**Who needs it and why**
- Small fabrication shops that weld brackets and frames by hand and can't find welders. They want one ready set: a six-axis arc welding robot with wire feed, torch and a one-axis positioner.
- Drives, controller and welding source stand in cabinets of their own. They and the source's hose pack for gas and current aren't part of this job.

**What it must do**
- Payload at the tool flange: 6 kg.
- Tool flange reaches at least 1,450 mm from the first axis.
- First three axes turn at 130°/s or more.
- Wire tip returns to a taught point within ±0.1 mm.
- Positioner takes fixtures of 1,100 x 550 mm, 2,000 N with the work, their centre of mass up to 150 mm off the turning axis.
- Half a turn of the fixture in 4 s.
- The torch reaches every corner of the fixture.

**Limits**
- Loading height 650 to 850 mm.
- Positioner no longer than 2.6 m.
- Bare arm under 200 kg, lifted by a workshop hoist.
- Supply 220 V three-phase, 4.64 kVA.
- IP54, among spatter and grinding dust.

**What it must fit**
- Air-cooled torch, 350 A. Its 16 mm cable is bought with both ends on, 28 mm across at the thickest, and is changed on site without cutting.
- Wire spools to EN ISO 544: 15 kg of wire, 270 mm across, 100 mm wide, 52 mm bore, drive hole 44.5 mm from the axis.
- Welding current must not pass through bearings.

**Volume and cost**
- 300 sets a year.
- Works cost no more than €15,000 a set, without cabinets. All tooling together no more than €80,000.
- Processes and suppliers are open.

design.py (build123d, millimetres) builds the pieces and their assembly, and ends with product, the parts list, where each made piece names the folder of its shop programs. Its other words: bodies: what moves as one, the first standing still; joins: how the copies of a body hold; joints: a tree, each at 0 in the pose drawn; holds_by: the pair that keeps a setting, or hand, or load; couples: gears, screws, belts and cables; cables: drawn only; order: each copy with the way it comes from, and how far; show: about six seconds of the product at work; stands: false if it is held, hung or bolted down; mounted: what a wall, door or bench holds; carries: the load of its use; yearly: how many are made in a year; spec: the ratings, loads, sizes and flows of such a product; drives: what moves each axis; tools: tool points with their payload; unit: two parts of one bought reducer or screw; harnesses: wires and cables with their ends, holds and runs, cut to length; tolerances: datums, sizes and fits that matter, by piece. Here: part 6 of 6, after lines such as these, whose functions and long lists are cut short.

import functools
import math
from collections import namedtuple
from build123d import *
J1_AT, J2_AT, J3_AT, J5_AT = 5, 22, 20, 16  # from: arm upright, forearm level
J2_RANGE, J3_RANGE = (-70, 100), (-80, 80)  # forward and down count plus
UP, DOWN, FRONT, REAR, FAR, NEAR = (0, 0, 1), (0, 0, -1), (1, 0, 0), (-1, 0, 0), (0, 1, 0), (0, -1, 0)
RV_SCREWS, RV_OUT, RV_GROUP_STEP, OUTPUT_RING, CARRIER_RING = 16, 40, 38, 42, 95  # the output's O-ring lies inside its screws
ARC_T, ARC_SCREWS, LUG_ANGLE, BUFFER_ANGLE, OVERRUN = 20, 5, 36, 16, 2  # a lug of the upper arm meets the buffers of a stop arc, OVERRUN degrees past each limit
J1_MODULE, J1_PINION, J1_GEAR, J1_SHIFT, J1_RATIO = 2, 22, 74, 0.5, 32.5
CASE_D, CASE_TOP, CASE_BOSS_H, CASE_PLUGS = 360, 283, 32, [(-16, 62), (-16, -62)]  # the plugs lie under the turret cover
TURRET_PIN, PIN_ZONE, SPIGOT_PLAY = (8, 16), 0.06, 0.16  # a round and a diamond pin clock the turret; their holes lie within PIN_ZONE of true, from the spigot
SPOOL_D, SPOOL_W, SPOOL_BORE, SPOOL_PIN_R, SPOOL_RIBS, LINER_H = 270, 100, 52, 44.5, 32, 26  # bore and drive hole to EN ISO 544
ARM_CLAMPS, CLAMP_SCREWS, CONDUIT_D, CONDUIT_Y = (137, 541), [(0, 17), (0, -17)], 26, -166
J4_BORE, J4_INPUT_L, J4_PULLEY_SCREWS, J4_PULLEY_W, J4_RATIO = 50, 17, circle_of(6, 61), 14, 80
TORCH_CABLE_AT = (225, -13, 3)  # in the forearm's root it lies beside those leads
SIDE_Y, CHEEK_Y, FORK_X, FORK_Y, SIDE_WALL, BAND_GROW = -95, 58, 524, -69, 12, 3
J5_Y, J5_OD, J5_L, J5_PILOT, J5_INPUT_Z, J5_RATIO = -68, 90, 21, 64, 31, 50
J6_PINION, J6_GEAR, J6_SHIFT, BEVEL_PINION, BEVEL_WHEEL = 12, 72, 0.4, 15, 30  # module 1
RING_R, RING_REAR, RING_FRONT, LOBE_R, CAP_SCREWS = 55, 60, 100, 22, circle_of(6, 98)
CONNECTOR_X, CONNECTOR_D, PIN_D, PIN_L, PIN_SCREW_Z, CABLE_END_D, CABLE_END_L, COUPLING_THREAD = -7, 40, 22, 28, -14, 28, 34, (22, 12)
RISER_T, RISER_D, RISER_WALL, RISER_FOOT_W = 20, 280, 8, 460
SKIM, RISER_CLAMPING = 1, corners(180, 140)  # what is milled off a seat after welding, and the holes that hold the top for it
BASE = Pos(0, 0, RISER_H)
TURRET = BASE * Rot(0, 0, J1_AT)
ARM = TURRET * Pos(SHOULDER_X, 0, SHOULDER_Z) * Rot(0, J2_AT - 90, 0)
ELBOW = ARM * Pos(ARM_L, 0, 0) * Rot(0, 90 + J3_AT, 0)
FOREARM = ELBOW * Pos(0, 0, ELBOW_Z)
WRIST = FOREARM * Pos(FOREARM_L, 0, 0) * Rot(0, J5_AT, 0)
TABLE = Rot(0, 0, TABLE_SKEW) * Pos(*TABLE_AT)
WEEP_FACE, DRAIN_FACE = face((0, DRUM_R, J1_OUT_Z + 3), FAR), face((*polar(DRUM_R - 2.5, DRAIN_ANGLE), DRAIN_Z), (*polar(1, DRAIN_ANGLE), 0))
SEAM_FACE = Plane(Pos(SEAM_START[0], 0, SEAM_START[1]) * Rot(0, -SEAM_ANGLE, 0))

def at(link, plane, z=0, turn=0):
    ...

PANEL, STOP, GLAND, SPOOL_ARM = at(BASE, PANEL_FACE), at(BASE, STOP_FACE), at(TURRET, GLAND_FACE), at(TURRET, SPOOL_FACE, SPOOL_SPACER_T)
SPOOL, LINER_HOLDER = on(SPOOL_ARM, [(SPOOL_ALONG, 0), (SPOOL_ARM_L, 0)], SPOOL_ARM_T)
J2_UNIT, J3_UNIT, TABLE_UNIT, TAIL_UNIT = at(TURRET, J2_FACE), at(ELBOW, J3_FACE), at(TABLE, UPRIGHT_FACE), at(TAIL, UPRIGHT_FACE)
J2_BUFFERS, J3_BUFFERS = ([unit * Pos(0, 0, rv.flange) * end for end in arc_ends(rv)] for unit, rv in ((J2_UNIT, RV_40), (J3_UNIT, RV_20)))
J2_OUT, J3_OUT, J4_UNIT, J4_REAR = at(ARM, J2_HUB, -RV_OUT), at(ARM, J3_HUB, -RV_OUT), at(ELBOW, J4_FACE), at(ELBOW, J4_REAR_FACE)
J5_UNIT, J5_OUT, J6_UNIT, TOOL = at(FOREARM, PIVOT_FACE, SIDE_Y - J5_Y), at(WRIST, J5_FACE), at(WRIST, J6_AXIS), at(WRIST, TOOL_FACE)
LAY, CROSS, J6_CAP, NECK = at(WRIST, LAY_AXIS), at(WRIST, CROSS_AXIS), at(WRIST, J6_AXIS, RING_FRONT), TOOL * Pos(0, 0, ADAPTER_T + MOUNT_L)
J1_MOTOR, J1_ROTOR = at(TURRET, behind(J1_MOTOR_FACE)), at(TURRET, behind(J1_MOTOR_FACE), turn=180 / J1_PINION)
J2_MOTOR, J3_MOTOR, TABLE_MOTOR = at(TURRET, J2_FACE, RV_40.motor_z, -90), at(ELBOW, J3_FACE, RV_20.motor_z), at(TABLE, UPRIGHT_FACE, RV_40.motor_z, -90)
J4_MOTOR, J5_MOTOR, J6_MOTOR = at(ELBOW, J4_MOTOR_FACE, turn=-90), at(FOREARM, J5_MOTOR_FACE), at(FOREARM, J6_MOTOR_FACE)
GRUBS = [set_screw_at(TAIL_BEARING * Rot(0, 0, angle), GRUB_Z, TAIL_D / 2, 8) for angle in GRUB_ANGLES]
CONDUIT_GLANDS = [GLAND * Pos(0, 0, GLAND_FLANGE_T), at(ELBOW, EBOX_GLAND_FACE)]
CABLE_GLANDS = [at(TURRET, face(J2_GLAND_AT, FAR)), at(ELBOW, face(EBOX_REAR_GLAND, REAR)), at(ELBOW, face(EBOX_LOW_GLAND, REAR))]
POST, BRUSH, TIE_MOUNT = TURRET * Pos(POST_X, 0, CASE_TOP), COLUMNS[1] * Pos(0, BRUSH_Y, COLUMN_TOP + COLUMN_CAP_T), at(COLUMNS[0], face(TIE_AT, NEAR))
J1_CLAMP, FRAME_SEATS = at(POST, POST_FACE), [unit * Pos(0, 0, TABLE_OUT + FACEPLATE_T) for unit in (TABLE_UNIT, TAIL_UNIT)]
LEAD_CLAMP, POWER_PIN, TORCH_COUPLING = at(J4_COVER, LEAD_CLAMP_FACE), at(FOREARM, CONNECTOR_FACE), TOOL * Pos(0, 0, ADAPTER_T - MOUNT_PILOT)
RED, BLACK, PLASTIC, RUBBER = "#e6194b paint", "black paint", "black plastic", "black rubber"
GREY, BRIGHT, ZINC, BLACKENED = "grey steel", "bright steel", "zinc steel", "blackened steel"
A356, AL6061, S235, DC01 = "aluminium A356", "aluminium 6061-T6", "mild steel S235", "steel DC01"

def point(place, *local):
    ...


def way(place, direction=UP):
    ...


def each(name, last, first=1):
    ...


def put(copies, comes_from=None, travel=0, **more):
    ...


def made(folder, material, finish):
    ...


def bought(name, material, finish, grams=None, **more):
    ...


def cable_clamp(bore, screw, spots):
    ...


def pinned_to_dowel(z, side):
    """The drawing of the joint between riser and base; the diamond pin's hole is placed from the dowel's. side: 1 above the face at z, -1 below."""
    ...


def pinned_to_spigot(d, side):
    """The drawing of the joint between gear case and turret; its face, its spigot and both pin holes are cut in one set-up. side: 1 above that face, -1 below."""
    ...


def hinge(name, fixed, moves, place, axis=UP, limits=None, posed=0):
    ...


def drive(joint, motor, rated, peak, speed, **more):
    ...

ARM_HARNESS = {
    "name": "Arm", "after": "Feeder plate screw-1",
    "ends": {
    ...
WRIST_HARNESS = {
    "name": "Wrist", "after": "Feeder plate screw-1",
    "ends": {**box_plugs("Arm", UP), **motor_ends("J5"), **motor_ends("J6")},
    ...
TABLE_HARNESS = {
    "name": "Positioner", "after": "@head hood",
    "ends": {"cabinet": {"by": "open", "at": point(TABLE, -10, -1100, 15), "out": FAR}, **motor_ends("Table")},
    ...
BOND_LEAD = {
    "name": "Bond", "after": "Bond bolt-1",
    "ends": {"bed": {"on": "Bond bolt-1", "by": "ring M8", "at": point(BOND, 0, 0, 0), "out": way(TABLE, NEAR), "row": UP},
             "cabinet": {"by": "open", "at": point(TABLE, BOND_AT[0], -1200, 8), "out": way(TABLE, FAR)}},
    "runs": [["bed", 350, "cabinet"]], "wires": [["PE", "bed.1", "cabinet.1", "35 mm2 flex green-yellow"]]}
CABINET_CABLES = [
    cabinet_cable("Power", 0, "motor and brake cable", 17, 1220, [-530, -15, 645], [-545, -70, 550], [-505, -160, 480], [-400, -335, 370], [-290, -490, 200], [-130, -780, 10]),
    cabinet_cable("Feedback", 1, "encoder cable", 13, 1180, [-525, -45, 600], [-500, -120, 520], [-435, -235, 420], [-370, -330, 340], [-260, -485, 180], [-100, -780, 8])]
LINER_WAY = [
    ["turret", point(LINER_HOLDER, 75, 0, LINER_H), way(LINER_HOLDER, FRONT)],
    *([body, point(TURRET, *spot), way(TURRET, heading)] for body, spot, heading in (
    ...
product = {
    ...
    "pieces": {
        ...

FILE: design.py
        "Hood": made("hood", DC01, BLACK),
        "Head hood end": made("head_hood_end", DC01, BLACK),
        "Motor cover flange": made("motor_cover_flange", DC01, BLACK),
        "Motor cover screw": {"bought": "ISO7380 M4x8", "finish": ZINC},
        "Motor cover": made("motor_cover", DC01, BLACK),
        "Motor cover end": made("motor_cover_end", DC01, BLACK),
        "Table conduit clamp": cable_clamp(CONDUIT_D, 5, CLAMP_SCREWS),
        "Table clamp screw": {"bought": "ISO7380 M5x10", "finish": BLACKENED},
        "Tie mount": bought("screw-on cable tie mount", "PA6", PLASTIC),
        "Tie mount screw": {"bought": "ISO7380 M5x10", "finish": ZINC},
        "Tail hood end": made("tail_hood_end", DC01, BLACK),
        "Hood screw": {"bought": "ISO7380 M5x10", "finish": ZINC},
    },
    "bodies": {
        "base": ["Base-1"],
        "turret": ["J1 reducer case-1", "J1 O-ring-1", "Centre gear bearing outer ring-1", "J1 gear case-1", *each("J1 flange screw", 8), "Cable tube-1", *each("J1 grease plug", 2),
            "Harness post-1", *each("Harness post screw", 2), "Dog sleeve-1", "Shoulder eye-1", "Turret cover seal-1",
            "J1 cable clamp-1", *each("J1 clamp screw", 2), "Turret dowel-1", "Turret diamond pin-1", "Turret-1", "Gland flange-1", *each("Gland flange screw", 4), *each("Turret screw", 6),
            "J1 stop dog-1", "Lifting eye-1", "J1 motor-1", "J1 brake-1", "J1 encoder-1", *each("J1 motor screw", 4), "J2 reducer case-1", "J2 O-ring-1", *each("J2 flange screw", RV_SCREWS - ARC_SCREWS),
            "J2 stop arc-1", *each("J2 buffer", 2), *each("J2 buffer screw", 2), *each("J2 stop screw", ARC_SCREWS), "J2 vent plug-1", "J2 input seal-1", "J2 motor-1", "J2 brake-1", "J2 encoder-1",
            *each("J2 motor screw", 4), "Conduit fitting-1", "Cable gland-1", "Turret cover-1", *each("Turret cover screw", 4), "Spool spacer-1", "Spool arm-1",
            *each("Spool arm screw", 4), "Spool spindle-1", *each("Spool hub bolt", 3), "Liner holder-1", "Liner holder bolt-1"],
        "J1 input": ["J1 reducer input-1", "J1 centre gear-1", *each("Centre gear screw", 6), "Centre gear bearing inner ring-1"],
        "J1 rotor": ["J1 rotor-1", "J1 pinion-1", "J1 pinion washer-1", "J1 pinion screw-1"],
        "upper arm": ["J2 reducer output-1", *each("Output O-ring", 2), *each("Output diamond pin", 2),
            "Upper arm-1", *each("Conduit clamp", 2), *each("Conduit clamp screw", 4), *each("J2 output washer", 6), *each("J2 output screw", 6),
            "J2 grease plug-1", "J3 reducer output-1", *each("J3 output washer", 6), *each("J3 output screw", 6), "J3 grease plug-1"],
        "J2 rotor": ["J2 rotor-1", "J2 input pinion-1", "J2 pinion screw-1"],
        "elbow": ["Elbow housing-1", "J3 reducer case-1", "J3 O-ring-1", *each("J3 flange screw", RV_SCREWS - ARC_SCREWS), "J3 stop arc-1", *each("J3 buffer", 2), *each("J3 buffer screw", 2), *each("J3 stop screw", ARC_SCREWS), "J3 vent plug-1",
            "J3 input seal-1", "J3 motor-1", "J3 brake-1", "J3 encoder-1", *each("J3 motor screw", 4), "J4 motor plate-1", *each("J4 motor plate screw", 4), "J4 motor-1",
            "J4 brake-1", "J4 encoder-1", *each("J4 motor screw", 4), "J4 reducer ring-1", *each("J4 ring screw", 12), "J4 belt-1", "J4 belt cover-1", *each("J4 cover screw", 4),
            "Guide sleeve-1", *each("Guide sleeve screw", 3), "Elbow box-1", *each("Elbow box screw", 4), "Conduit fitting-2", "Box gland-1", "Grommet-1", "Feeder plate-1",
            "Elbow cable clamp-1", *each("Elbow clamp screw", 2), *each("Feeder plate screw", 4), "Lid gasket-1", "Elbow box lid-1", *each("Elbow box lid screw", 5), "Wire feeder-1",
            "Feeder drive-1", "Feeder door-1", *each("Feeder screw", 4), "J4 cover seal-1", "Cable gland-2", "J4 motor gasket-1", "Lead clamp-1", *each("Lead clamp screw", 2),
            "Power pin-1", "Power pin screw-1"],
        "J3 rotor": ["J3 rotor-1", "J3 input pinion-1", "J3 pinion screw-1"],
        "J4 rotor": ["J4 rotor-1", "J4 motor pulley-1", "Pulley set screw-3"],
        "forearm": ["Forearm-1", "J5 reducer case-1", *each("J5 case screw", 8), "J5 motor-1", "J5 brake-1", "J5 encoder-1", *each("Wrist motor plate", 2), *each("Wrist motor screw", 8),
            *each("Wrist motor plate screw", 4), "J5 belt-1", "J6 motor-1", "J6 brake-1", "J6 encoder-1", "J6 belt-1", "Forearm cable clamp-1", *each("Forearm clamp screw", 2),
            "Cheek dowel-1", "Cheek diamond pin-1", "J4 reducer output-1", *each("J4 flange screw", 12), "Cheek bearing outer ring-1", "Forearm cheek-1", *each("Cheek screw", 4), "Forearm cover-1",
            *each("Forearm cover screw", 6), "Lead seal-1", "J4 diamond pin-1", "Cheek gasket-1", "Forearm gasket-1"],
        "wrist": ["Wrist housing-1", "J6 rear seal-1", "Pinion front bearing outer ring-1", "Pinion shaft bearing outer ring-1",
            "J6 front bearing outer ring-1", "Wrist cap-1", "J6 front seal-1", *each("Wrist cap screw", 6), "Cross shaft bearing outer ring-1", "Sealing cap-1", "J5 reducer output-1",
            *each("J5 output screw", 8), "Cheek bearing inner ring-1", "J6 clamp ring-1", *each("Clamp ring screw", 12), "J5 diamond pin-1", "Cross shaft seal-1"],
        "flange": ["J6 hollow gear-1", "Tool flange-1", "J6 front bearing inner ring-1", "Tool dowel-1", "Torch adapter-1", *each("Torch adapter screw", 6), "Torch mount-1",
            "Torch neck-1", "Torch nozzle-1", *each("Torch screw", 4), "J6 split gear-1", *each("Split gear screw", 6), *each("Hollow gear screw", 12), "Torch cable coupling-1"],
        "J6 pinion": ["Pinion front bearing inner ring-1", "Pinion shaft bearing inner ring-1", "J6 pinion shaft-1", "Pinion spacer-1", "Bevel wheel shim-1", "Bevel wheel-1",
            "Bevel wheel washer-1", "Bevel wheel screw-1"],
        "J6 cross": ["J6 cross shaft-1", *each("Cross shaft bearing inner ring", 2), "Bevel pinion shim-1", "Bevel pinion-1", "Bevel pinion set screw-1", "J6 pulley-1", "J6 pulley washer-1", "J6 pulley screw-1"],
        "J5 input": ["J5 wave generator-1", "J5 pulley-1", *each("J5 pulley screw", 4), "Cross shaft bearing outer ring-2"],
        "J5 rotor": ["J5 rotor-1", "J5 motor pulley-1", "Pulley set screw-1"],
        "J6 rotor": ["J6 rotor-1", "J6 motor pulley-1", "Pulley set screw-2"],
        "J4 input": ["J4 wave generator-1", "J4 pulley-1", *each("J4 pulley screw", 6)],
        "spool": ["Spool hub-1", "Wire spool-1", "Welding wire-1", "Spool nut-1"],
        "table": ["Table reducer output-1", "Output O-ring-3", "Tail bearing insert-1", "Tail shaft-1", *each("Tail set screw", 2), "Faceplate-1", *each("Faceplate screw", 6),
            "Insulating dowel-1", "Faceplate insulator-1", *each("Insulating bush", 10, 5), *each("Bush washer", 10, 5),
            "Tail faceplate-1", *each("Tail faceplate screw", 10), *each("Rest pin", 4), *each("Dowel sleeve", 4), *each("Frame dowel", 4), *each("Rail plug", 4),
            *each("Frame rail", 2), *each("Frame end", 2), *each("Frame rung", 2), *each("Crush sleeve", 4), *each("Frame bolt", 4)],
        "table rotor": ["Table rotor-1", "Table input pinion-1", "Table pinion screw-1"],
    },
    "joins": [
        *([a, b, "weld"] for a, b in [
            ("Riser foot-1", "Riser tube-1"), ("Riser tube-1", "Riser top-1"), ("Bed beam-1", "Bed deck-1"), ("Bed beam-2", "Bed deck-1"),
            ("Column foot-1", "Column-1"), ("Column-1", "Column cap-1"), ("Column cap-1", "Head upright-1"),
            ("Column foot-2", "Column-2"), ("Column-2", "Column cap-2"), ("Column cap-2", "Tail upright-1"),
            *((rail, rung) for rail in each("Frame rail", 2) for rung in each("Frame end", 2) + each("Frame rung", 2)),
            *((sleeve, f"Frame end-{k // 2 + 1}") for kind in ("Crush sleeve", "Dowel sleeve") for k, sleeve in enumerate(each(kind, 4))),
            *((foot, f"Bed beam-{k // 2 + 1}") for k, foot in enumerate(each("Bed foot", 4))),
            ("Hood-1", "Head hood end-1"), ("Motor cover flange-1", "Motor cover-1"), ("Motor cover-1", "Motor cover end-1"), ("Hood-2", "Tail hood end-1")]),

        # the seals' rubber rims, the plugs' ribs and the m6 dowels are drawn at their nominal sizes, without their oversize
        *([a, b, "press"] for a, b in [
            ("Cable tube-1", "J1 gear case-1"), ("J1 tube seal-1", "Base-1"), ("J2 input seal-1", "Turret-1"), ("J3 input seal-1", "Elbow housing-1"),
            ("Table input seal-1", "Motor bell-1"), ("J6 rear seal-1", "Wrist housing-1"), ("J6 front seal-1", "J6 clamp ring-1"), ("Sealing cap-1", "Wrist housing-1"),
            ("Centre gear bearing inner ring-1", "J1 centre gear-1"), ("Pinion front bearing outer ring-1", "Wrist housing-1"),
            ("Pinion shaft bearing inner ring-1", "J6 pinion shaft-1"), ("Pinion front bearing inner ring-1", "J6 pinion shaft-1"),
            ("Cheek dowel-1", "Forearm-1"), ("Cheek diamond pin-1", "Forearm-1"), ("Tool dowel-1", "Tool flange-1"),
            ("Turret dowel-1", "J1 gear case-1"), ("Turret diamond pin-1", "J1 gear case-1"), ("Base dowel-1", "Riser top-1"), ("Base diamond pin-1", "Riser top-1"), ("Stop block dowel-1", "Base-1"),
            ("Output diamond pin-1", "Upper arm-1"), ("Output diamond pin-2", "Upper arm-1"), ("Insulating dowel-1", "Table reducer output-1"),
            ("J4 diamond pin-1", "Forearm-1"), ("J5 diamond pin-1", "Wrist housing-1"), ("Cross shaft seal-1", "J5 reducer output-1"),
            *zip(each("Frame dowel", 4), each("Dowel sleeve", 4)), *zip(each("Rest pin", 4), ["Faceplate-1"] * 2 + ["Tail faceplate-1"] * 2),
            *((pin, f"Column foot-{k // 2 + 1}") for k, pin in enumerate(each("Column dowel", 4))),
            *((plug, f"Frame rail-{rail}") for plug, rail in zip(each("Rail plug", 4), (2, 1, 1, 2)))]),
        # the sealant sticks to the castings, and the covers part from it
        ["Turret cover seal-1", "Turret-1", "glue"], ["J4 cover seal-1", "Elbow housing-1", "glue"], ["Lead seal-1", "Forearm-1", "glue"],
        # the base plug is held by two hinged levers that snap over its studs; they are drawn shut and rigid
        ["Encoder cell-1", "Battery holder-1", "snap"], ["Encoder cell-2", "Battery holder-1", "snap"], ["Base plug-1", "Base socket-1", "snap"]],
    # J1 to J3 have buffered stops about 2 degrees past these ranges; J4 to J6 and the table have the controller's limits only.
    # At the drives' peak torque the lugs put 41 MPa on the acetal buffers of J2 and 29 on those of J3; acetal yields at 65.
    # The buffers take that torque and a run at teaching speed. After a hit at full speed they are changed; dog, block, lugs and arcs bear 45 kN.
    "joints": [
        hinge("J1", "base", "turret", TURRET, UP, (-165, 165), J1_AT),
        hinge("J2", "turret", "upper arm", J2_UNIT, DOWN, J2_RANGE, J2_AT),
        hinge("J3", "upper arm", "elbow", J3_UNIT, DOWN, J3_RANGE, J3_AT),
        hinge("J4", "elbow", "forearm", J4_UNIT, UP, (-150, 150)),
        hinge("J5", "forearm", "wrist", WRIST, FAR, (-110, 110), J5_AT),
        hinge("J6", "wrist", "flange", TOOL, UP, (-360, 360)),
        hinge("table", "base", "table", TABLE_UNIT, UP, (-180, 180)),
        hinge("J1 input", "turret", "J1 input", TURRET), hinge("J1 rotor", "turret", "J1 rotor", J1_MOTOR, DOWN),
        hinge("J2 rotor", "turret", "J2 rotor", J2_MOTOR, DOWN), hinge("J3 rotor", "elbow", "J3 rotor", J3_MOTOR),
        hinge("J4 input", "elbow", "J4 input", J4_UNIT), hinge("J4 rotor", "elbow", "J4 rotor", J4_MOTOR, DOWN),
        hinge("J5 input", "forearm", "J5 input", J5_UNIT, DOWN), hinge("J5 rotor", "forearm", "J5 rotor", J5_MOTOR, DOWN),
        hinge("J6 pinion", "wrist", "J6 pinion", LAY), hinge("J6 cross", "wrist", "J6 cross", CROSS), hinge("J6 rotor", "forearm", "J6 rotor", J6_MOTOR),
        hinge("table rotor", "base", "table rotor", TABLE_MOTOR),
        {**hinge("spool", "turret", "spool", SPOOL), "holds_by": ["Spool hub-1", "Spool spindle-1"]}],
    "couples": [
        {"follows": "J1 input", "drive": "J1", "ratio": -J1_RATIO, "between": ["J1 reducer input-1", "J1 reducer carrier-1"], "unit": True},
        {"follows": "J1 rotor", "drive": "J1 input", "ratio": -J1_GEAR / J1_PINION, "between": ["J1 pinion-1", "J1 centre gear-1"]},
        {"follows": "J2 rotor", "drive": "J2", "ratio": 121, "between": ["J2 input pinion-1", "J2 reducer output-1"], "unit": True},
        {"follows": "J3 rotor", "drive": "J3", "ratio": 81, "between": ["J3 input pinion-1", "J3 reducer output-1"], "unit": True},
        {"follows": "J4 input", "drive": "J4", "ratio": -J4_RATIO, "between": ["J4 wave generator-1", "J4 reducer output-1"], "unit": True},
        {"follows": "J4 rotor", "drive": "J4 input", "between": ["J4 motor pulley-1", "J4 pulley-1"], "belt": "J4 belt-1"},
        {"follows": "J5 input", "drive": "J5", "ratio": -J5_RATIO, "between": ["J5 wave generator-1", "J5 reducer output-1"], "unit": True},
        {"follows": "J5 rotor", "drive": "J5 input", "between": ["J5 motor pulley-1", "J5 pulley-1"], "belt": "J5 belt-1"},
        {"follows": "J6 pinion", "drive": "J6", "ratio": -J6_GEAR / J6_PINION, "between": ["J6 pinion shaft-1", "J6 hollow gear-1"]},
        {"follows": "J6 cross", "drive": "J6 pinion", "ratio": -BEVEL_WHEEL / BEVEL_PINION, "between": ["Bevel pinion-1", "Bevel wheel-1"]},
        {"follows": "J6 rotor", "drive": "J6 cross", "between": ["J6 motor pulley-1", "J6 pulley-1"], "belt": "J6 belt-1"},
        {"follows": "table rotor", "drive": "table", "ratio": 121, "between": ["Table input pinion-1", "Table reducer output-1"], "unit": True}],
    # No rating is above the lesser of motor and gearing. J2's is its reducer's for 6000 h at 90 degrees a second; for the same life it bears 572 N m at 30,
    # and a weld asks under 5. At full stretch weight and payload ask about 500, and the motor gives 690. The six output screws are those of the maker's 40E.
    # J4: of 1.69 N m at the wave generator its seals and bearings take 0.7, which leaves 59 at the joint. J6's peak is what the pinion's front bearing carries.
    "drives": [drive("J1", "J1", 490, 1220, 163), drive("J2", "J2", 412, 1030, 149), drive("J3", "J3", 155, 410, 223), drive("J4", "J4", 45, 135, 169),
               drive("J5", "J5", 15, 39, 270), drive("J6", "J6", 12, 24, 398, **{"with": "J5"}), drive("table", "Table", 400, 1000, 70)],
    "tools": [{"on": "Tool flange-1", "at": point(TOOL, 0, 0, 0), "payload_kg": 6}],
    "harnesses": [ARM_HARNESS, WRIST_HARNESS, TABLE_HARNESS, BOND_LEAD, *CABINET_CABLES],
    # The wire liner from spool to feeder with a sleeve at each end, the torch's own coaxial cable, and the wire that leaves the spool.
    # The torch cable carries wire, gas, welding current and the collision switch's two leads; it is drawn as one plain hose
    "cables": [
        {"d": 10, "finish": RUBBER, "through": LINER_WAY[1:-1]}, *({"d": 14, "finish": RUBBER, "through": sleeve} for sleeve in (LINER_WAY[:2], LINER_WAY[-2:])),
        {"d": 16, "finish": RUBBER, "through": [
            ["elbow", point(POWER_PIN, 0, 0, CABLE_END_L), way(POWER_PIN)], ["forearm", point(FOREARM, *TORCH_CABLE_AT), way(FOREARM, FRONT)],
            ["forearm", point(FOREARM, FORK_X, 0, 0), way(FOREARM, FRONT)], ["wrist", point(WRIST, RING_REAR, 0, 0), way(WRIST, FRONT)],
            ["flange", point(TORCH_COUPLING, 0, 0, -CABLE_END_L), way(TOOL)]]},
        {"d": 1.2, "finish": "copper", "through": [
            ["turret", point(SPOOL, 48, 104, LINER_H + 10), way(SPOOL, (0.9, -0.44, 0))], ["turret", point(LINER_HOLDER, -12, 0, LINER_H), way(SPOOL, (0.9, -0.44, 0))]]}],
    # All screws go in with threadlocker. The harness passes the split cable clamps, which are drawn as closed blocks
    # The endless belts are slipped over their pulleys with the motor plates slack
    "order": [
        put(["Riser foot-1"]),
        put(["Riser tube-1"], UP, 30),
        put(["Riser top-1"], UP, 30),
        put(["Base dowel-1", "Base diamond pin-1"], UP, 30),
        {"group": "foot", "steps": [
            put(["Base-1"]),
            put(["Carrier O-ring-1"], UP, 120),
            put(each("Deck plug", 6), UP, 120),
            put(["J1 drain plug-1"], way(at(BASE, DRAIN_FACE)), 20),
            {"group": "J1 gearing", "steps": [
                put(["J1 reducer case-1", "J1 reducer carrier-1", "J1 reducer input-1"]),
                put(["J1 O-ring-1"], UP, 30),
                put(["J1 centre gear-1"], UP, 20),
                put(each("Centre gear screw", 6), UP, 26),
                put(["Centre gear bearing inner ring-1", "Centre gear bearing outer ring-1"], UP, 20),
                {"group": "gear case", "steps": [
                    put(["J1 gear case-1"]),
                    put(["Turret dowel-1", "Turret diamond pin-1"], UP, 30)]},
                put(["@gear case"], UP, 70),
                put(each("J1 flange screw", 8), DOWN, 46),
                put(["Cable tube-1"], UP, 150),
                put(each("J1 grease plug", 2), UP, 20)]},
            put(["@J1 gearing"], UP, 130),
            put(each("J1 carrier screw", 9), DOWN, 41),
            put(["J1 tube seal-1"], DOWN, 30),
            put(each("Toothed washer", 2), REAR, 100),
            put(["Earth bar-1"], REAR, 100),
            put(each("Earth bar screw", 2), REAR, 100),
            put(["Base cable clamp-1"], path=[[0, 0, -30], [-180, 0, 0]]),
            put(each("Base clamp screw", 2), UP, 22)]},
        put(["@foot"], UP, 30),
        put(each("Anchor washer", 4), UP, 20),
        put(each("Anchor bolt", 4), UP, 56),
        put(["Stop block dowel-1"], UP, 80),
        put(["Stop block-1"], UP, 30),
        put(each("Stop block screw", 2), UP, 56),
        put(["J1 buffer-1"], NEAR, 30),
        put(["J1 buffer-2"], FAR, 30),
        {"group": "post", "steps": [
            put(["Harness post-1"]),
            put(["J1 cable clamp-1"], way(J1_CLAMP), 20),
            put(each("J1 clamp screw", 2), way(J1_CLAMP, DOWN), 18)]},
        put(["@post"], UP, 30),
        put(each("Harness post screw", 2), UP, 22),
        put(["Turret-1"], UP, 60),
        put(["Gland flange-1"], way(GLAND), 20),
        put(each("Gland flange screw", 4), way(GLAND), 18),
        put(each("Turret screw", 6), UP, 31),
        put(["Dog sleeve-1"], DOWN, 20),
        put(["J1 stop dog-1"], DOWN, 61),
        put(["Shoulder eye-1"], UP, 26),
        put(["Lifting eye-1"], UP, 20),
        {"group": "J1 servo", "steps": [
            put(["J1 motor-1", "J1 rotor-1", "J1 brake-1", "J1 encoder-1"]),
            put(["J1 pinion-1"], DOWN, 60),
            put(["J1 pinion washer-1"], DOWN, 20),
            put(["J1 pinion screw-1"], DOWN, 22)]},
        put(["@J1 servo"], UP, 330),
        put(each("J1 motor screw", 4), UP, 31),
        {"group": "J2 gearing", "steps": [
            put(["J2 reducer case-1", "J2 reducer output-1"]),
            put(["J2 O-ring-1"], way(J2_UNIT, DOWN), 30)]},
        put(["@J2 gearing"], way(J2_UNIT), 60),
        put(each("J2 flange screw", RV_SCREWS - ARC_SCREWS), way(J2_UNIT), 120),
        {"group": "J2 stop", "steps": [
            put(["J2 stop arc-1"]),
            put(["J2 buffer-1"], way(J2_BUFFERS[0], FAR), 12),
            put(["J2 buffer screw-1"], way(J2_BUFFERS[0], FAR), 36),
            put(["J2 buffer-2"], way(J2_BUFFERS[1], FAR), 12),
            put(["J2 buffer screw-2"], way(J2_BUFFERS[1], FAR), 36)]},
        put(["@J2 stop"], way(J2_UNIT), 40),
        put(each("J2 stop screw", ARC_SCREWS), way(J2_UNIT), 120),
        put(["Output O-ring-1"], way(J2_UNIT), 20),
        put(["J2 vent plug-1"], way(J2_UNIT, DOWN), 20),
        put(["J2 input seal-1"], way(J2_MOTOR, DOWN), 100),
        {"group": "J2 servo", "steps": [
            put(["J2 motor-1", "J2 rotor-1", "J2 brake-1", "J2 encoder-1"]),
            put(["J2 input pinion-1"], way(J2_MOTOR), 60),
            put(["J2 pinion screw-1"], way(J2_MOTOR), 106)]},
        put(["@J2 servo"], way(J2_MOTOR, DOWN), 220),
        put(each("J2 motor screw", 4), way(J2_MOTOR, DOWN), 31),
        put(["Conduit fitting-1"], way(GLAND), 20),
        put(["Cable gland-1"], way(CABLE_GLANDS[0]), 20),
        {"group": "arm", "steps": [
            put(["Upper arm-1"]),
            put(each("Output diamond pin", 2), way(ARM, FAR), 50),  # pressed over an anvil in each pocket; they slide into the reducers, whose bearings take no press force
            put(["Conduit clamp-1"], path=[way(ARM, (-75, 0, 0)), way(ARM, (0, -60, 0))]),
            put(["Conduit clamp-2"], path=[way(ARM, (70, 0, 0)), way(ARM, (0, -60, 0))]),
            put(each("Conduit clamp screw", 4), way(ARM, NEAR), 22)]},
        put(["@arm"], way(J2_UNIT), 50),
        put(each("J2 output washer", 6), way(J2_UNIT), 50),
        put(each("J2 output screw", 6), way(J2_UNIT), 46),
        put(["J2 grease plug-1"], way(J2_UNIT), 20),
        {"group": "elbow", "steps": [
            put(["Elbow housing-1"]),
            {"group": "J3 gearing", "steps": [
                put(["J3 reducer case-1", "J3 reducer output-1"]),
                put(["J3 O-ring-1"], way(J3_UNIT, DOWN), 30)]},
            put(["@J3 gearing"], way(J3_UNIT), 60),
            put(each("J3 flange screw", RV_SCREWS - ARC_SCREWS), way(J3_UNIT), 120),
            {"group": "J3 stop", "steps": [
                put(["J3 stop arc-1"]),
                put(["J3 buffer-1"], way(J3_BUFFERS[0], FAR), 12),
                put(["J3 buffer screw-1"], way(J3_BUFFERS[0], FAR), 36),
                put(["J3 buffer-2"], way(J3_BUFFERS[1], FAR), 12),
                put(["J3 buffer screw-2"], way(J3_BUFFERS[1], FAR), 36)]},
            put(["@J3 stop"], way(J3_UNIT), 40),
            put(each("J3 stop screw", ARC_SCREWS), way(J3_UNIT), 120),
            put(["Output O-ring-2"], way(J3_UNIT), 20),
            put(["J3 vent plug-1"], way(J3_UNIT, DOWN), 20),
            put(["J3 input seal-1"], way(J3_MOTOR, DOWN), 100),
            {"group": "J3 servo", "steps": [
                put(["J3 motor-1", "J3 rotor-1", "J3 brake-1", "J3 encoder-1"]),
                put(["J3 input pinion-1"], way(J3_MOTOR), 60),
                put(["J3 pinion screw-1"], way(J3_MOTOR), 61)]},
            put(["@J3 servo"], way(J3_MOTOR, DOWN), 220),
            put(each("J3 motor screw", 4), way(J3_MOTOR, DOWN), 22)]},
        put(["@elbow"], way(J3_UNIT, DOWN), 50),
        put(each("J3 output washer", 6), way(J3_UNIT), 50),
        put(each("J3 output screw", 6), way(J3_UNIT), 46),
        put(["J3 grease plug-1"], way(J3_UNIT), 20),
        put(["J4 motor gasket-1"], way(J4_REAR), 30),
        put(["J4 motor plate-1"], way(J4_REAR), 30),
        put(each("J4 motor plate screw", 4), way(J4_REAR), 18),
        put(["J4 motor-1", "J4 rotor-1", "J4 brake-1", "J4 encoder-1"], way(J4_UNIT), 60),
        put(each("J4 motor screw", 4), way(J4_UNIT), 100),
        {"group": "forearm", "steps": [
            put(["Forearm-1"]),
            put(["Lead seal-1"], path=[way(FOREARM, (0, 0, -27)), way(FOREARM, (-120, 0, 0))]),
            {"group": "wrist", "steps": [
                put(["Wrist housing-1"]),
                put(["J6 rear seal-1"], way(TOOL), 40),
                {"group": "pinion shaft", "steps": [
                    put(["J6 pinion shaft-1"]),
                    put(["Pinion front bearing inner ring-1", "Pinion front bearing outer ring-1"], way(TOOL, DOWN), 80),
                    put(["Pinion spacer-1"], way(TOOL, DOWN), 80)]},
                put(["@pinion shaft"], way(TOOL), 100),
                put(["Pinion shaft bearing inner ring-1", "Pinion shaft bearing outer ring-1"], way(TOOL, DOWN), 60),
                put(["Bevel wheel shim-1"], way(TOOL, DOWN), 60),
                put(["Bevel wheel-1"], way(TOOL, DOWN), 60),
                put(["Bevel wheel washer-1"], way(TOOL, DOWN), 20),
                put(["Bevel wheel screw-1"], way(TOOL, DOWN), 14),
                # with its screws nipped, the split gear is run once round against the pinion and yields at the tightest place; then they are tightened
                {"group": "J6 wheel", "steps": [
                    put(["Wrist cap-1"]),
                    put(["J6 front bearing inner ring-1", "J6 front bearing outer ring-1"], way(TOOL), 20),
                    put(["J6 hollow gear-1"], way(TOOL, DOWN), 20),
                    put(["Tool flange-1"], way(TOOL), 20),
                    put(each("Hollow gear screw", 12), way(TOOL, DOWN), 45),
                    {"group": "clamp ring", "steps": [
                        put(["J6 clamp ring-1"]),
                        put(["J6 front seal-1"], way(TOOL), 20)]},
                    put(["@clamp ring"], way(TOOL), 20),
                    put(each("Clamp ring screw", 12), way(TOOL), 22),
                    put(["J6 split gear-1"], way(TOOL, DOWN), 25),
                    put(each("Split gear screw", 6), way(TOOL, DOWN), 25)]},
                put(["@J6 wheel"], way(TOOL), 40),
                put(each("Wrist cap screw", 6), way(TOOL), 18),
                {"group": "cross shaft", "steps": [
                    put(["J6 cross shaft-1"]),
                    put(["Cross shaft bearing inner ring-1", "Cross shaft bearing outer ring-1"], way(CROSS, DOWN), 40),
                    put(["Bevel pinion shim-1"], way(CROSS, DOWN), 20),
                    put(["Bevel pinion-1"], way(CROSS, DOWN), 20),
                    put(["Bevel pinion set screw-1"], way(TOOL), 10)]},
                put(["@cross shaft"], way(CROSS), 30),
                put(["Sealing cap-1"], way(TOOL, DOWN), 20),
                put(["J5 diamond pin-1"], way(CROSS), 20),
                {"group": "J5 gearing", "steps": [
                    put(["J5 reducer output-1", "J5 reducer case-1", "J5 wave generator-1"]),
                    put(["Cross shaft seal-1"], way(CROSS, DOWN), 20)]},
                put(["@J5 gearing"], way(CROSS), 70),
                put(each("J5 output screw", 8), way(CROSS, DOWN), 22)]},
            put(["@wrist"], way(CROSS, DOWN), 70),
            put(each("J5 case screw", 8), way(CROSS), 18),
            put(["J5 pulley-1"], way(CROSS), 30),
            put(each("J5 pulley screw", 4), way(CROSS), 22),
            put(["Cross shaft bearing inner ring-2", "Cross shaft bearing outer ring-2"], way(CROSS), 40),
            {"group": "J5 servo", "steps": [
                put(["J5 motor-1", "J5 rotor-1", "J5 brake-1", "J5 encoder-1"]),
                put(["Wrist motor plate-1"], way(CROSS), 35),
                put(each("Wrist motor screw", 4), way(CROSS, DOWN), 14),
                put(["J5 motor pulley-1"], way(CROSS), 35),
                put(["Pulley set screw-1"], way(J5_MOTOR, FRONT), 10)]},
            put(["@J5 servo"], way(CROSS), 130),
            put(each("Wrist motor plate screw", 2), way(CROSS), 16),
            put(["J5 belt-1"], in_place="wound"),
            {"group": "J6 servo", "steps": [
                put(["J6 motor-1", "J6 rotor-1", "J6 brake-1", "J6 encoder-1"]),
                put(["Wrist motor plate-2"], way(CROSS), 35),
                put(each("Wrist motor screw", 8, 5), way(CROSS, DOWN), 14),
                put(["J6 motor pulley-1"], way(CROSS), 35),
                put(["Pulley set screw-2"], way(J6_MOTOR, FRONT), 10)]},
            put(["@J6 servo"], way(CROSS), 130),
            put(each("Wrist motor plate screw", 4, 3), way(CROSS), 16),
            put(["J6 pulley-1"], way(CROSS), 20),
            put(["J6 pulley washer-1"], way(CROSS), 20),
            put(["J6 pulley screw-1"], way(CROSS), 14),
            put(["J6 belt-1"], in_place="wound"),
            put(["Forearm cable clamp-1"], path=[way(FOREARM, (50, 0, 0)), way(FOREARM, (0, 60, 0))]),
            put(each("Forearm clamp screw", 2), way(CROSS, DOWN), 22),
            put(["Cheek dowel-1", "Cheek diamond pin-1"], way(CROSS, DOWN), 20),
            put(["J4 diamond pin-1"], way(J4_REAR), 20),
            put(["J4 reducer ring-1", "J4 reducer output-1", "J4 wave generator-1"], way(J4_REAR), 20),
            put(each("J4 flange screw", 12), way(J4_REAR), 26)]},
        put(["@forearm"], way(J4_UNIT), 90),
        put(each("J4 ring screw", 12), way(J4_REAR), 26),
        put(["J4 pulley-1"], way(J4_REAR), 20),
        put(each("J4 pulley screw", 6), way(J4_REAR), 26),
        put(["J4 motor pulley-1"], way(J4_REAR), 40),
        put(["Pulley set screw-3"], way(J4_MOTOR, FRONT), 10),
        put(["J4 belt-1"], in_place="wound"),
        put(["J4 cover seal-1"], in_place="poured"),
        {"group": "belt cover", "steps": [
            put(["J4 belt cover-1"]),
            put(["Lead clamp-1"], way(J4_REAR), 20),
            put(each("Lead clamp screw", 2), way(J4_UNIT), 45)]},
        put(["@belt cover"], way(J4_REAR), 45),
        put(each("J4 cover screw", 4), way(J4_REAR), 36),
        put(["Guide sleeve-1"], way(J4_REAR), 130),
        put(each("Guide sleeve screw", 3), way(J4_REAR), 18),
        put(["Elbow box-1"], way(CROSS), 30),
        put(each("Elbow box screw", 4), way(CROSS), 18),
        put(["Conduit fitting-2"], way(CONDUIT_GLANDS[1]), 20),
        put(["Cable gland-2"], way(J4_REAR), 20),
        put(["Grommet-1"], way(CROSS), 60),
        {"group": "feeder bracket", "steps": [
            put(["Feeder plate-1"]),
            put(["Elbow cable clamp-1"], way(ELBOW), 20),
            put(each("Elbow clamp screw", 2), way(ELBOW, DOWN), 18)]},
        put(["@feeder bracket"], way(ELBOW), 30),
        put(each("Feeder plate screw", 4), way(ELBOW), 26),
        put(["Box gland-1"], way(J4_REAR), 20),  # its halves close round the wrist's leads; they are drawn as one
        put(["Connector gasket-1"], REAR, 20),
        {"group": "connector panel", "steps": [
            put(["Connector plate-1"]),
            put(["Base socket-1"], REAR, 30),
            put(each("Socket screw", 4), REAR, 16),
            put(each("Port plug", 2), REAR, 16),
            put(["Earth stud-1"], REAR, 16),
            put(["Battery holder-1"], FRONT, 30),
            put(each("Battery holder screw", 2), REAR, 18),
            put(each("Encoder cell", 2), FRONT, 40),
            put(["Earth screw-1"], FRONT, 12)]},
        put(["@connector panel"], REAR, 70),
        put(each("Connector plate screw", 6), REAR, 20),
        put(["Base plug-1"], REAR, 40),
        put(each("Plug gland", 2), REAR, 20),
        put(["Rating plate-1"], NEAR, 20),
        put(each("Rating plate screw", 4), NEAR, 12),
        put(["Turret cover seal-1"], in_place="poured"),
        put(["Turret cover-1"], way(at(TURRET, SEAM_FACE)), 150),
        put(each("Turret cover screw", 4), way(at(TURRET, SEAM_FACE)), 18),
        put(["Lid gasket-1"], way(CROSS), 20),
        put(["Elbow box lid-1"], way(CROSS), 20),
        put(each("Elbow box lid screw", 5), way(CROSS), 16),
        put(["Cheek bearing inner ring-1", "Cheek bearing outer ring-1"], way(CROSS, DOWN), 20),
        put(["Cheek gasket-1"], way(CROSS, DOWN), 30),
        put(["Forearm cheek-1"], way(CROSS, DOWN), 30),
        put(each("Cheek screw", 4), way(CROSS, DOWN), 31),
        put(["Forearm gasket-1"], way(CROSS), 50),
        put(["Forearm cover-1"], way(CROSS), 50),
        put(each("Forearm cover screw", 6), way(CROSS), 22),
        put(["Wire feeder-1", "Feeder drive-1", "Feeder door-1"], way(ELBOW), 30),
        put(each("Feeder screw", 4), way(ELBOW, DOWN), 22),
        put(["Spool spacer-1"], way(SPOOL), 20),
        put(["Spool arm-1"], way(SPOOL), 20),
        put(each("Spool arm screw", 4), way(SPOOL), 56),
        put(["Spool spindle-1", "Spool hub-1"], way(SPOOL), 20),
        put(each("Spool hub bolt", 3), way(SPOOL, DOWN), 26),
        put(["Wire spool-1", "Welding wire-1"], way(SPOOL), 140),
        put(["Spool nut-1"], way(SPOOL), 30),
        put(["Liner holder-1"], way(SPOOL), 20),
        put(["Liner holder bolt-1"], way(SPOOL, DOWN), 26),
        put(["Tool dowel-1"], way(TOOL), 20),
        put(["Torch adapter-1"], way(TOOL), 20),
        put(each("Torch adapter screw", 6), way(TOOL), 26),
        # the torch cable is screwed to the torch on the bench, and fed in from the flange, power pin first; it comes out the same way
        put(["Power pin-1"], path=[way(FOREARM, (FORK_X + 40, 0, 0)), way(FOREARM, (0, 0, -100))]),
        put(["Power pin screw-1"], way(FOREARM), 14),
        {"group": "torch", "steps": [
            put(["Torch mount-1", "Torch neck-1", "Torch nozzle-1"]),
            put(["Torch cable coupling-1"], way(TOOL, DOWN), 20)]},
        put(["@torch"], way(TOOL), 50),
        put(each("Torch screw", 4), way(TOOL), 22),
        put(each("Bed beam", 2), UP, 30),
        put(["Bed deck-1"], UP, 30),
        put(each("Bed foot", 2), way(TABLE, FRONT), 30),
        put(each("Bed foot", 4, 3), way(TABLE, REAR), 30),
        put(each("Column shim", 4), UP, 20),
        {"group": "head column", "steps": [
            put(["Column foot-1"]),
            put(["Column-1"], UP, 30),
            put(["Column cap-1"], UP, 30),
            put(["Head upright-1"], UP, 30)]},
        put(["@head column"], UP, 30),
        {"group": "tail column", "steps": [
            put(["Column foot-2"]),
            put(["Column-2"], UP, 30),
            put(["Column cap-2"], UP, 30),
            put(["Tail upright-1"], UP, 30)]},
        put(["@tail column"], UP, 30),
        put(each("Column bolt", 12), UP, 31),
        put(each("Column dowel", 4), UP, 35),
        put(["Bond washer-1"], UP, 20),
        put(["Bond bolt-1"], UP, 22),
        put(["Tie mount-1"], way(TIE_MOUNT), 20),
        put(["Tie mount screw-1"], way(TIE_MOUNT), 20),
        {"group": "Table gearing", "steps": [
            put(["Table reducer case-1", "Table reducer output-1"]),
            put(["Table O-ring-1"], way(TABLE_UNIT, DOWN), 30)]},
        put(["@Table gearing"], way(TABLE_UNIT), 60),
        put(each("Table flange screw", 16), way(TABLE_UNIT), 120),
        put(["Output O-ring-3"], way(TABLE_UNIT), 20),
        put(["Insulating dowel-1"], way(TABLE_UNIT), 20),
        put(["Faceplate insulator-1"], way(TABLE_UNIT), 20),
        put(["Bell O-ring-1"], way(TAIL_UNIT), 20),
        put(["Motor bell-1"], way(TAIL_UNIT), 30),
        put(each("Motor bell screw", 4), way(TAIL_UNIT), 115),
        put(each("Table grease plug", 2), way(TAIL_UNIT), 20),
        put(["Table input seal-1"], way(TABLE_MOTOR, DOWN), 100),
        {"group": "Table servo", "steps": [
            put(["Table motor-1", "Table rotor-1", "Table brake-1", "Table encoder-1"]),
            put(["Table input pinion-1"], way(TABLE_MOTOR), 60),
            put(["Table pinion screw-1"], way(TABLE_MOTOR), 106)]},
        put(["@Table servo"], way(TABLE_MOTOR, DOWN), 220),
        put(each("Table motor screw", 4), way(TABLE_MOTOR, DOWN), 31),
        put(["Tail insulator-1"], way(TABLE_UNIT), 30),
        put(["Tail bearing housing-1", "Tail bearing insert-1"], way(TABLE_UNIT), 30),
        put(each("Insulating bush", 4), way(TABLE_UNIT), 30),
        put(each("Bush washer", 4), way(TABLE_UNIT), 20),
        put(each("Tail bearing bolt", 4), way(TABLE_UNIT), 51),
        put(["Tail shaft-1"], way(TAIL_UNIT), 140),
        put(["Brush insulator-1", "Earth brush-1"], way(TABLE_UNIT), 60),
        put(each("Earth brush screw", 2), UP, 22),
        put(["Faceplate-1"], way(TABLE_UNIT), 20),
        put(each("Insulating bush", 10, 5), way(TABLE_UNIT), 30),
        put(each("Bush washer", 10, 5), way(TABLE_UNIT), 20),
        put(each("Faceplate screw", 6), way(TABLE_UNIT), 51),
        put(each("Rest pin", 2), way(TABLE_UNIT), 20),
        put(["Tail faceplate-1"], way(TAIL_UNIT), 20),
        put(each("Tail faceplate screw", 10), way(TAIL_UNIT), 36),
        put(each("Rest pin", 4, 3), way(TAIL_UNIT), 20),
        {"group": "ladder frame", "steps": [
            put(["Frame rail-1"]),
            put(each("Frame end", 2), UP, 50),
            put(each("Frame rung", 2), UP, 50),
            put(["Frame rail-2"], UP, 50),
            put(each("Crush sleeve", 2) + each("Dowel sleeve", 2), way(TABLE_UNIT), 50),
            put(each("Crush sleeve", 4, 3) + each("Dowel sleeve", 4, 3), way(TAIL_UNIT), 50)]},
        # with the faceplates turned half round the frame lies on the rest pins; the tail shaft slides in its bearing until the frame is fast
        put(["@ladder frame"], DOWN, 100),
        put(each("Frame bolt", 2), way(TABLE_UNIT), 61),
        put(each("Frame bolt", 4, 3), way(TAIL_UNIT), 61),
        # once the frame is bolted and runs true, each dowel's hole is reamed through sleeve and faceplate together
        put(each("Frame dowel", 2), way(TABLE_UNIT), 61),
        put(each("Frame dowel", 4, 3), way(TAIL_UNIT), 61),
        put(["Tail set screw-1"], way(GRUBS[0]), 14),
        put(["Tail set screw-2"], way(GRUBS[1]), 14),
        put(each("Rail plug", 2), way(TAIL_UNIT), 20),
        put(each("Rail plug", 4, 3), way(TABLE_UNIT), 20),
        {"group": "head hood", "steps": [
            put(["Hood-1"]),
            put(["Head hood end-1"], way(TAIL_UNIT), 20),
            {"group": "motor cover", "steps": [
                put(["Motor cover flange-1"]),
                put(["Motor cover-1"], way(TAIL_UNIT), 20),
                put(["Motor cover end-1"], way(TAIL_UNIT), 20)]},
            put(["@motor cover"], way(TAIL_UNIT), 20),
            put(each("Motor cover screw", 4), way(TAIL_UNIT), 14),
            put(["Table conduit clamp-1"], DOWN, 40),
            put(each("Table clamp screw", 2), way(TABLE, REAR), 16)]},
        put(["@head hood"], way(TAIL_UNIT), 320),
        {"group": "tail hood", "steps": [
            put(["Hood-2"]),
            put(["Tail hood end-1"], way(TABLE_UNIT), 20)]},
        put(["@tail hood"], way(TABLE_UNIT), 220),
        put(each("Hood screw", 8), way(TABLE, FRONT), 16),
        put(each("Hood screw", 16, 9), way(TABLE, REAR), 16),
        put(["Return washer-1"], UP, 20),
        put(["Welding return bolt-1"], UP, 22),
    ],
    "show": [
        {"move": {"J1": -22, "J2": 6.2, "J3": 4.5, "J4": 57, "J5": 25, "J6": -158}, "seconds": 1.2},
        {"move": {"J1": -24.3, "J2": 6.7, "J3": 3.9, "J5": 26, "spool": -60}, "seconds": 0.8, "steady": True},
        {"move": {"J1": 0, "J2": -12, "J3": -20, "J4": 0, "J5": 40, "J6": 0}, "seconds": 0.8},
        {"move": {"table": 180}, "seconds": 2.6},
        {"move": {"J1": 18, "J2": 0.4, "J3": 3.5, "J4": -68, "J5": 27.5, "J6": 147}, "seconds": 0.8},
        {"move": {"J1": 20, "J2": 1.2, "J3": 2.3, "spool": -120}, "seconds": 0.8, "steady": True}],
    # The dowel holes of frame and columns get their last cut at assembly, through all the pieces that they join; each piece's own steps list that cut
    "tolerances": {"J1 gear case": pinned_to_spigot(CASE_D - SPIGOT_PLAY, -1), "Turret": pinned_to_spigot(CASE_D, 1),
                   "Riser top": pinned_to_dowel(RISER_T - SKIM, -1), "Base": pinned_to_dowel(0, 1),
                   "together": [[frame, disc] for frame in ("Frame end", "Dowel sleeve") for disc in ("Faceplate", "Tail faceplate")] + [["Column foot", "Bed deck"]]},
    "carries": [{"on": each("Frame rail", 2), "newtons": 2000}],
    "stands": False,
    "mounted": ["Riser foot-1", *each("Bed foot", 4)],  # the anchors belong to the floor
    "spec": {"grams": 166000 + 80000 + 30000 + 250000, "volts": 220, "watts": 4640, "ip": 54, "mates": [["Tool flange-1", "PCD 48"]]},
}
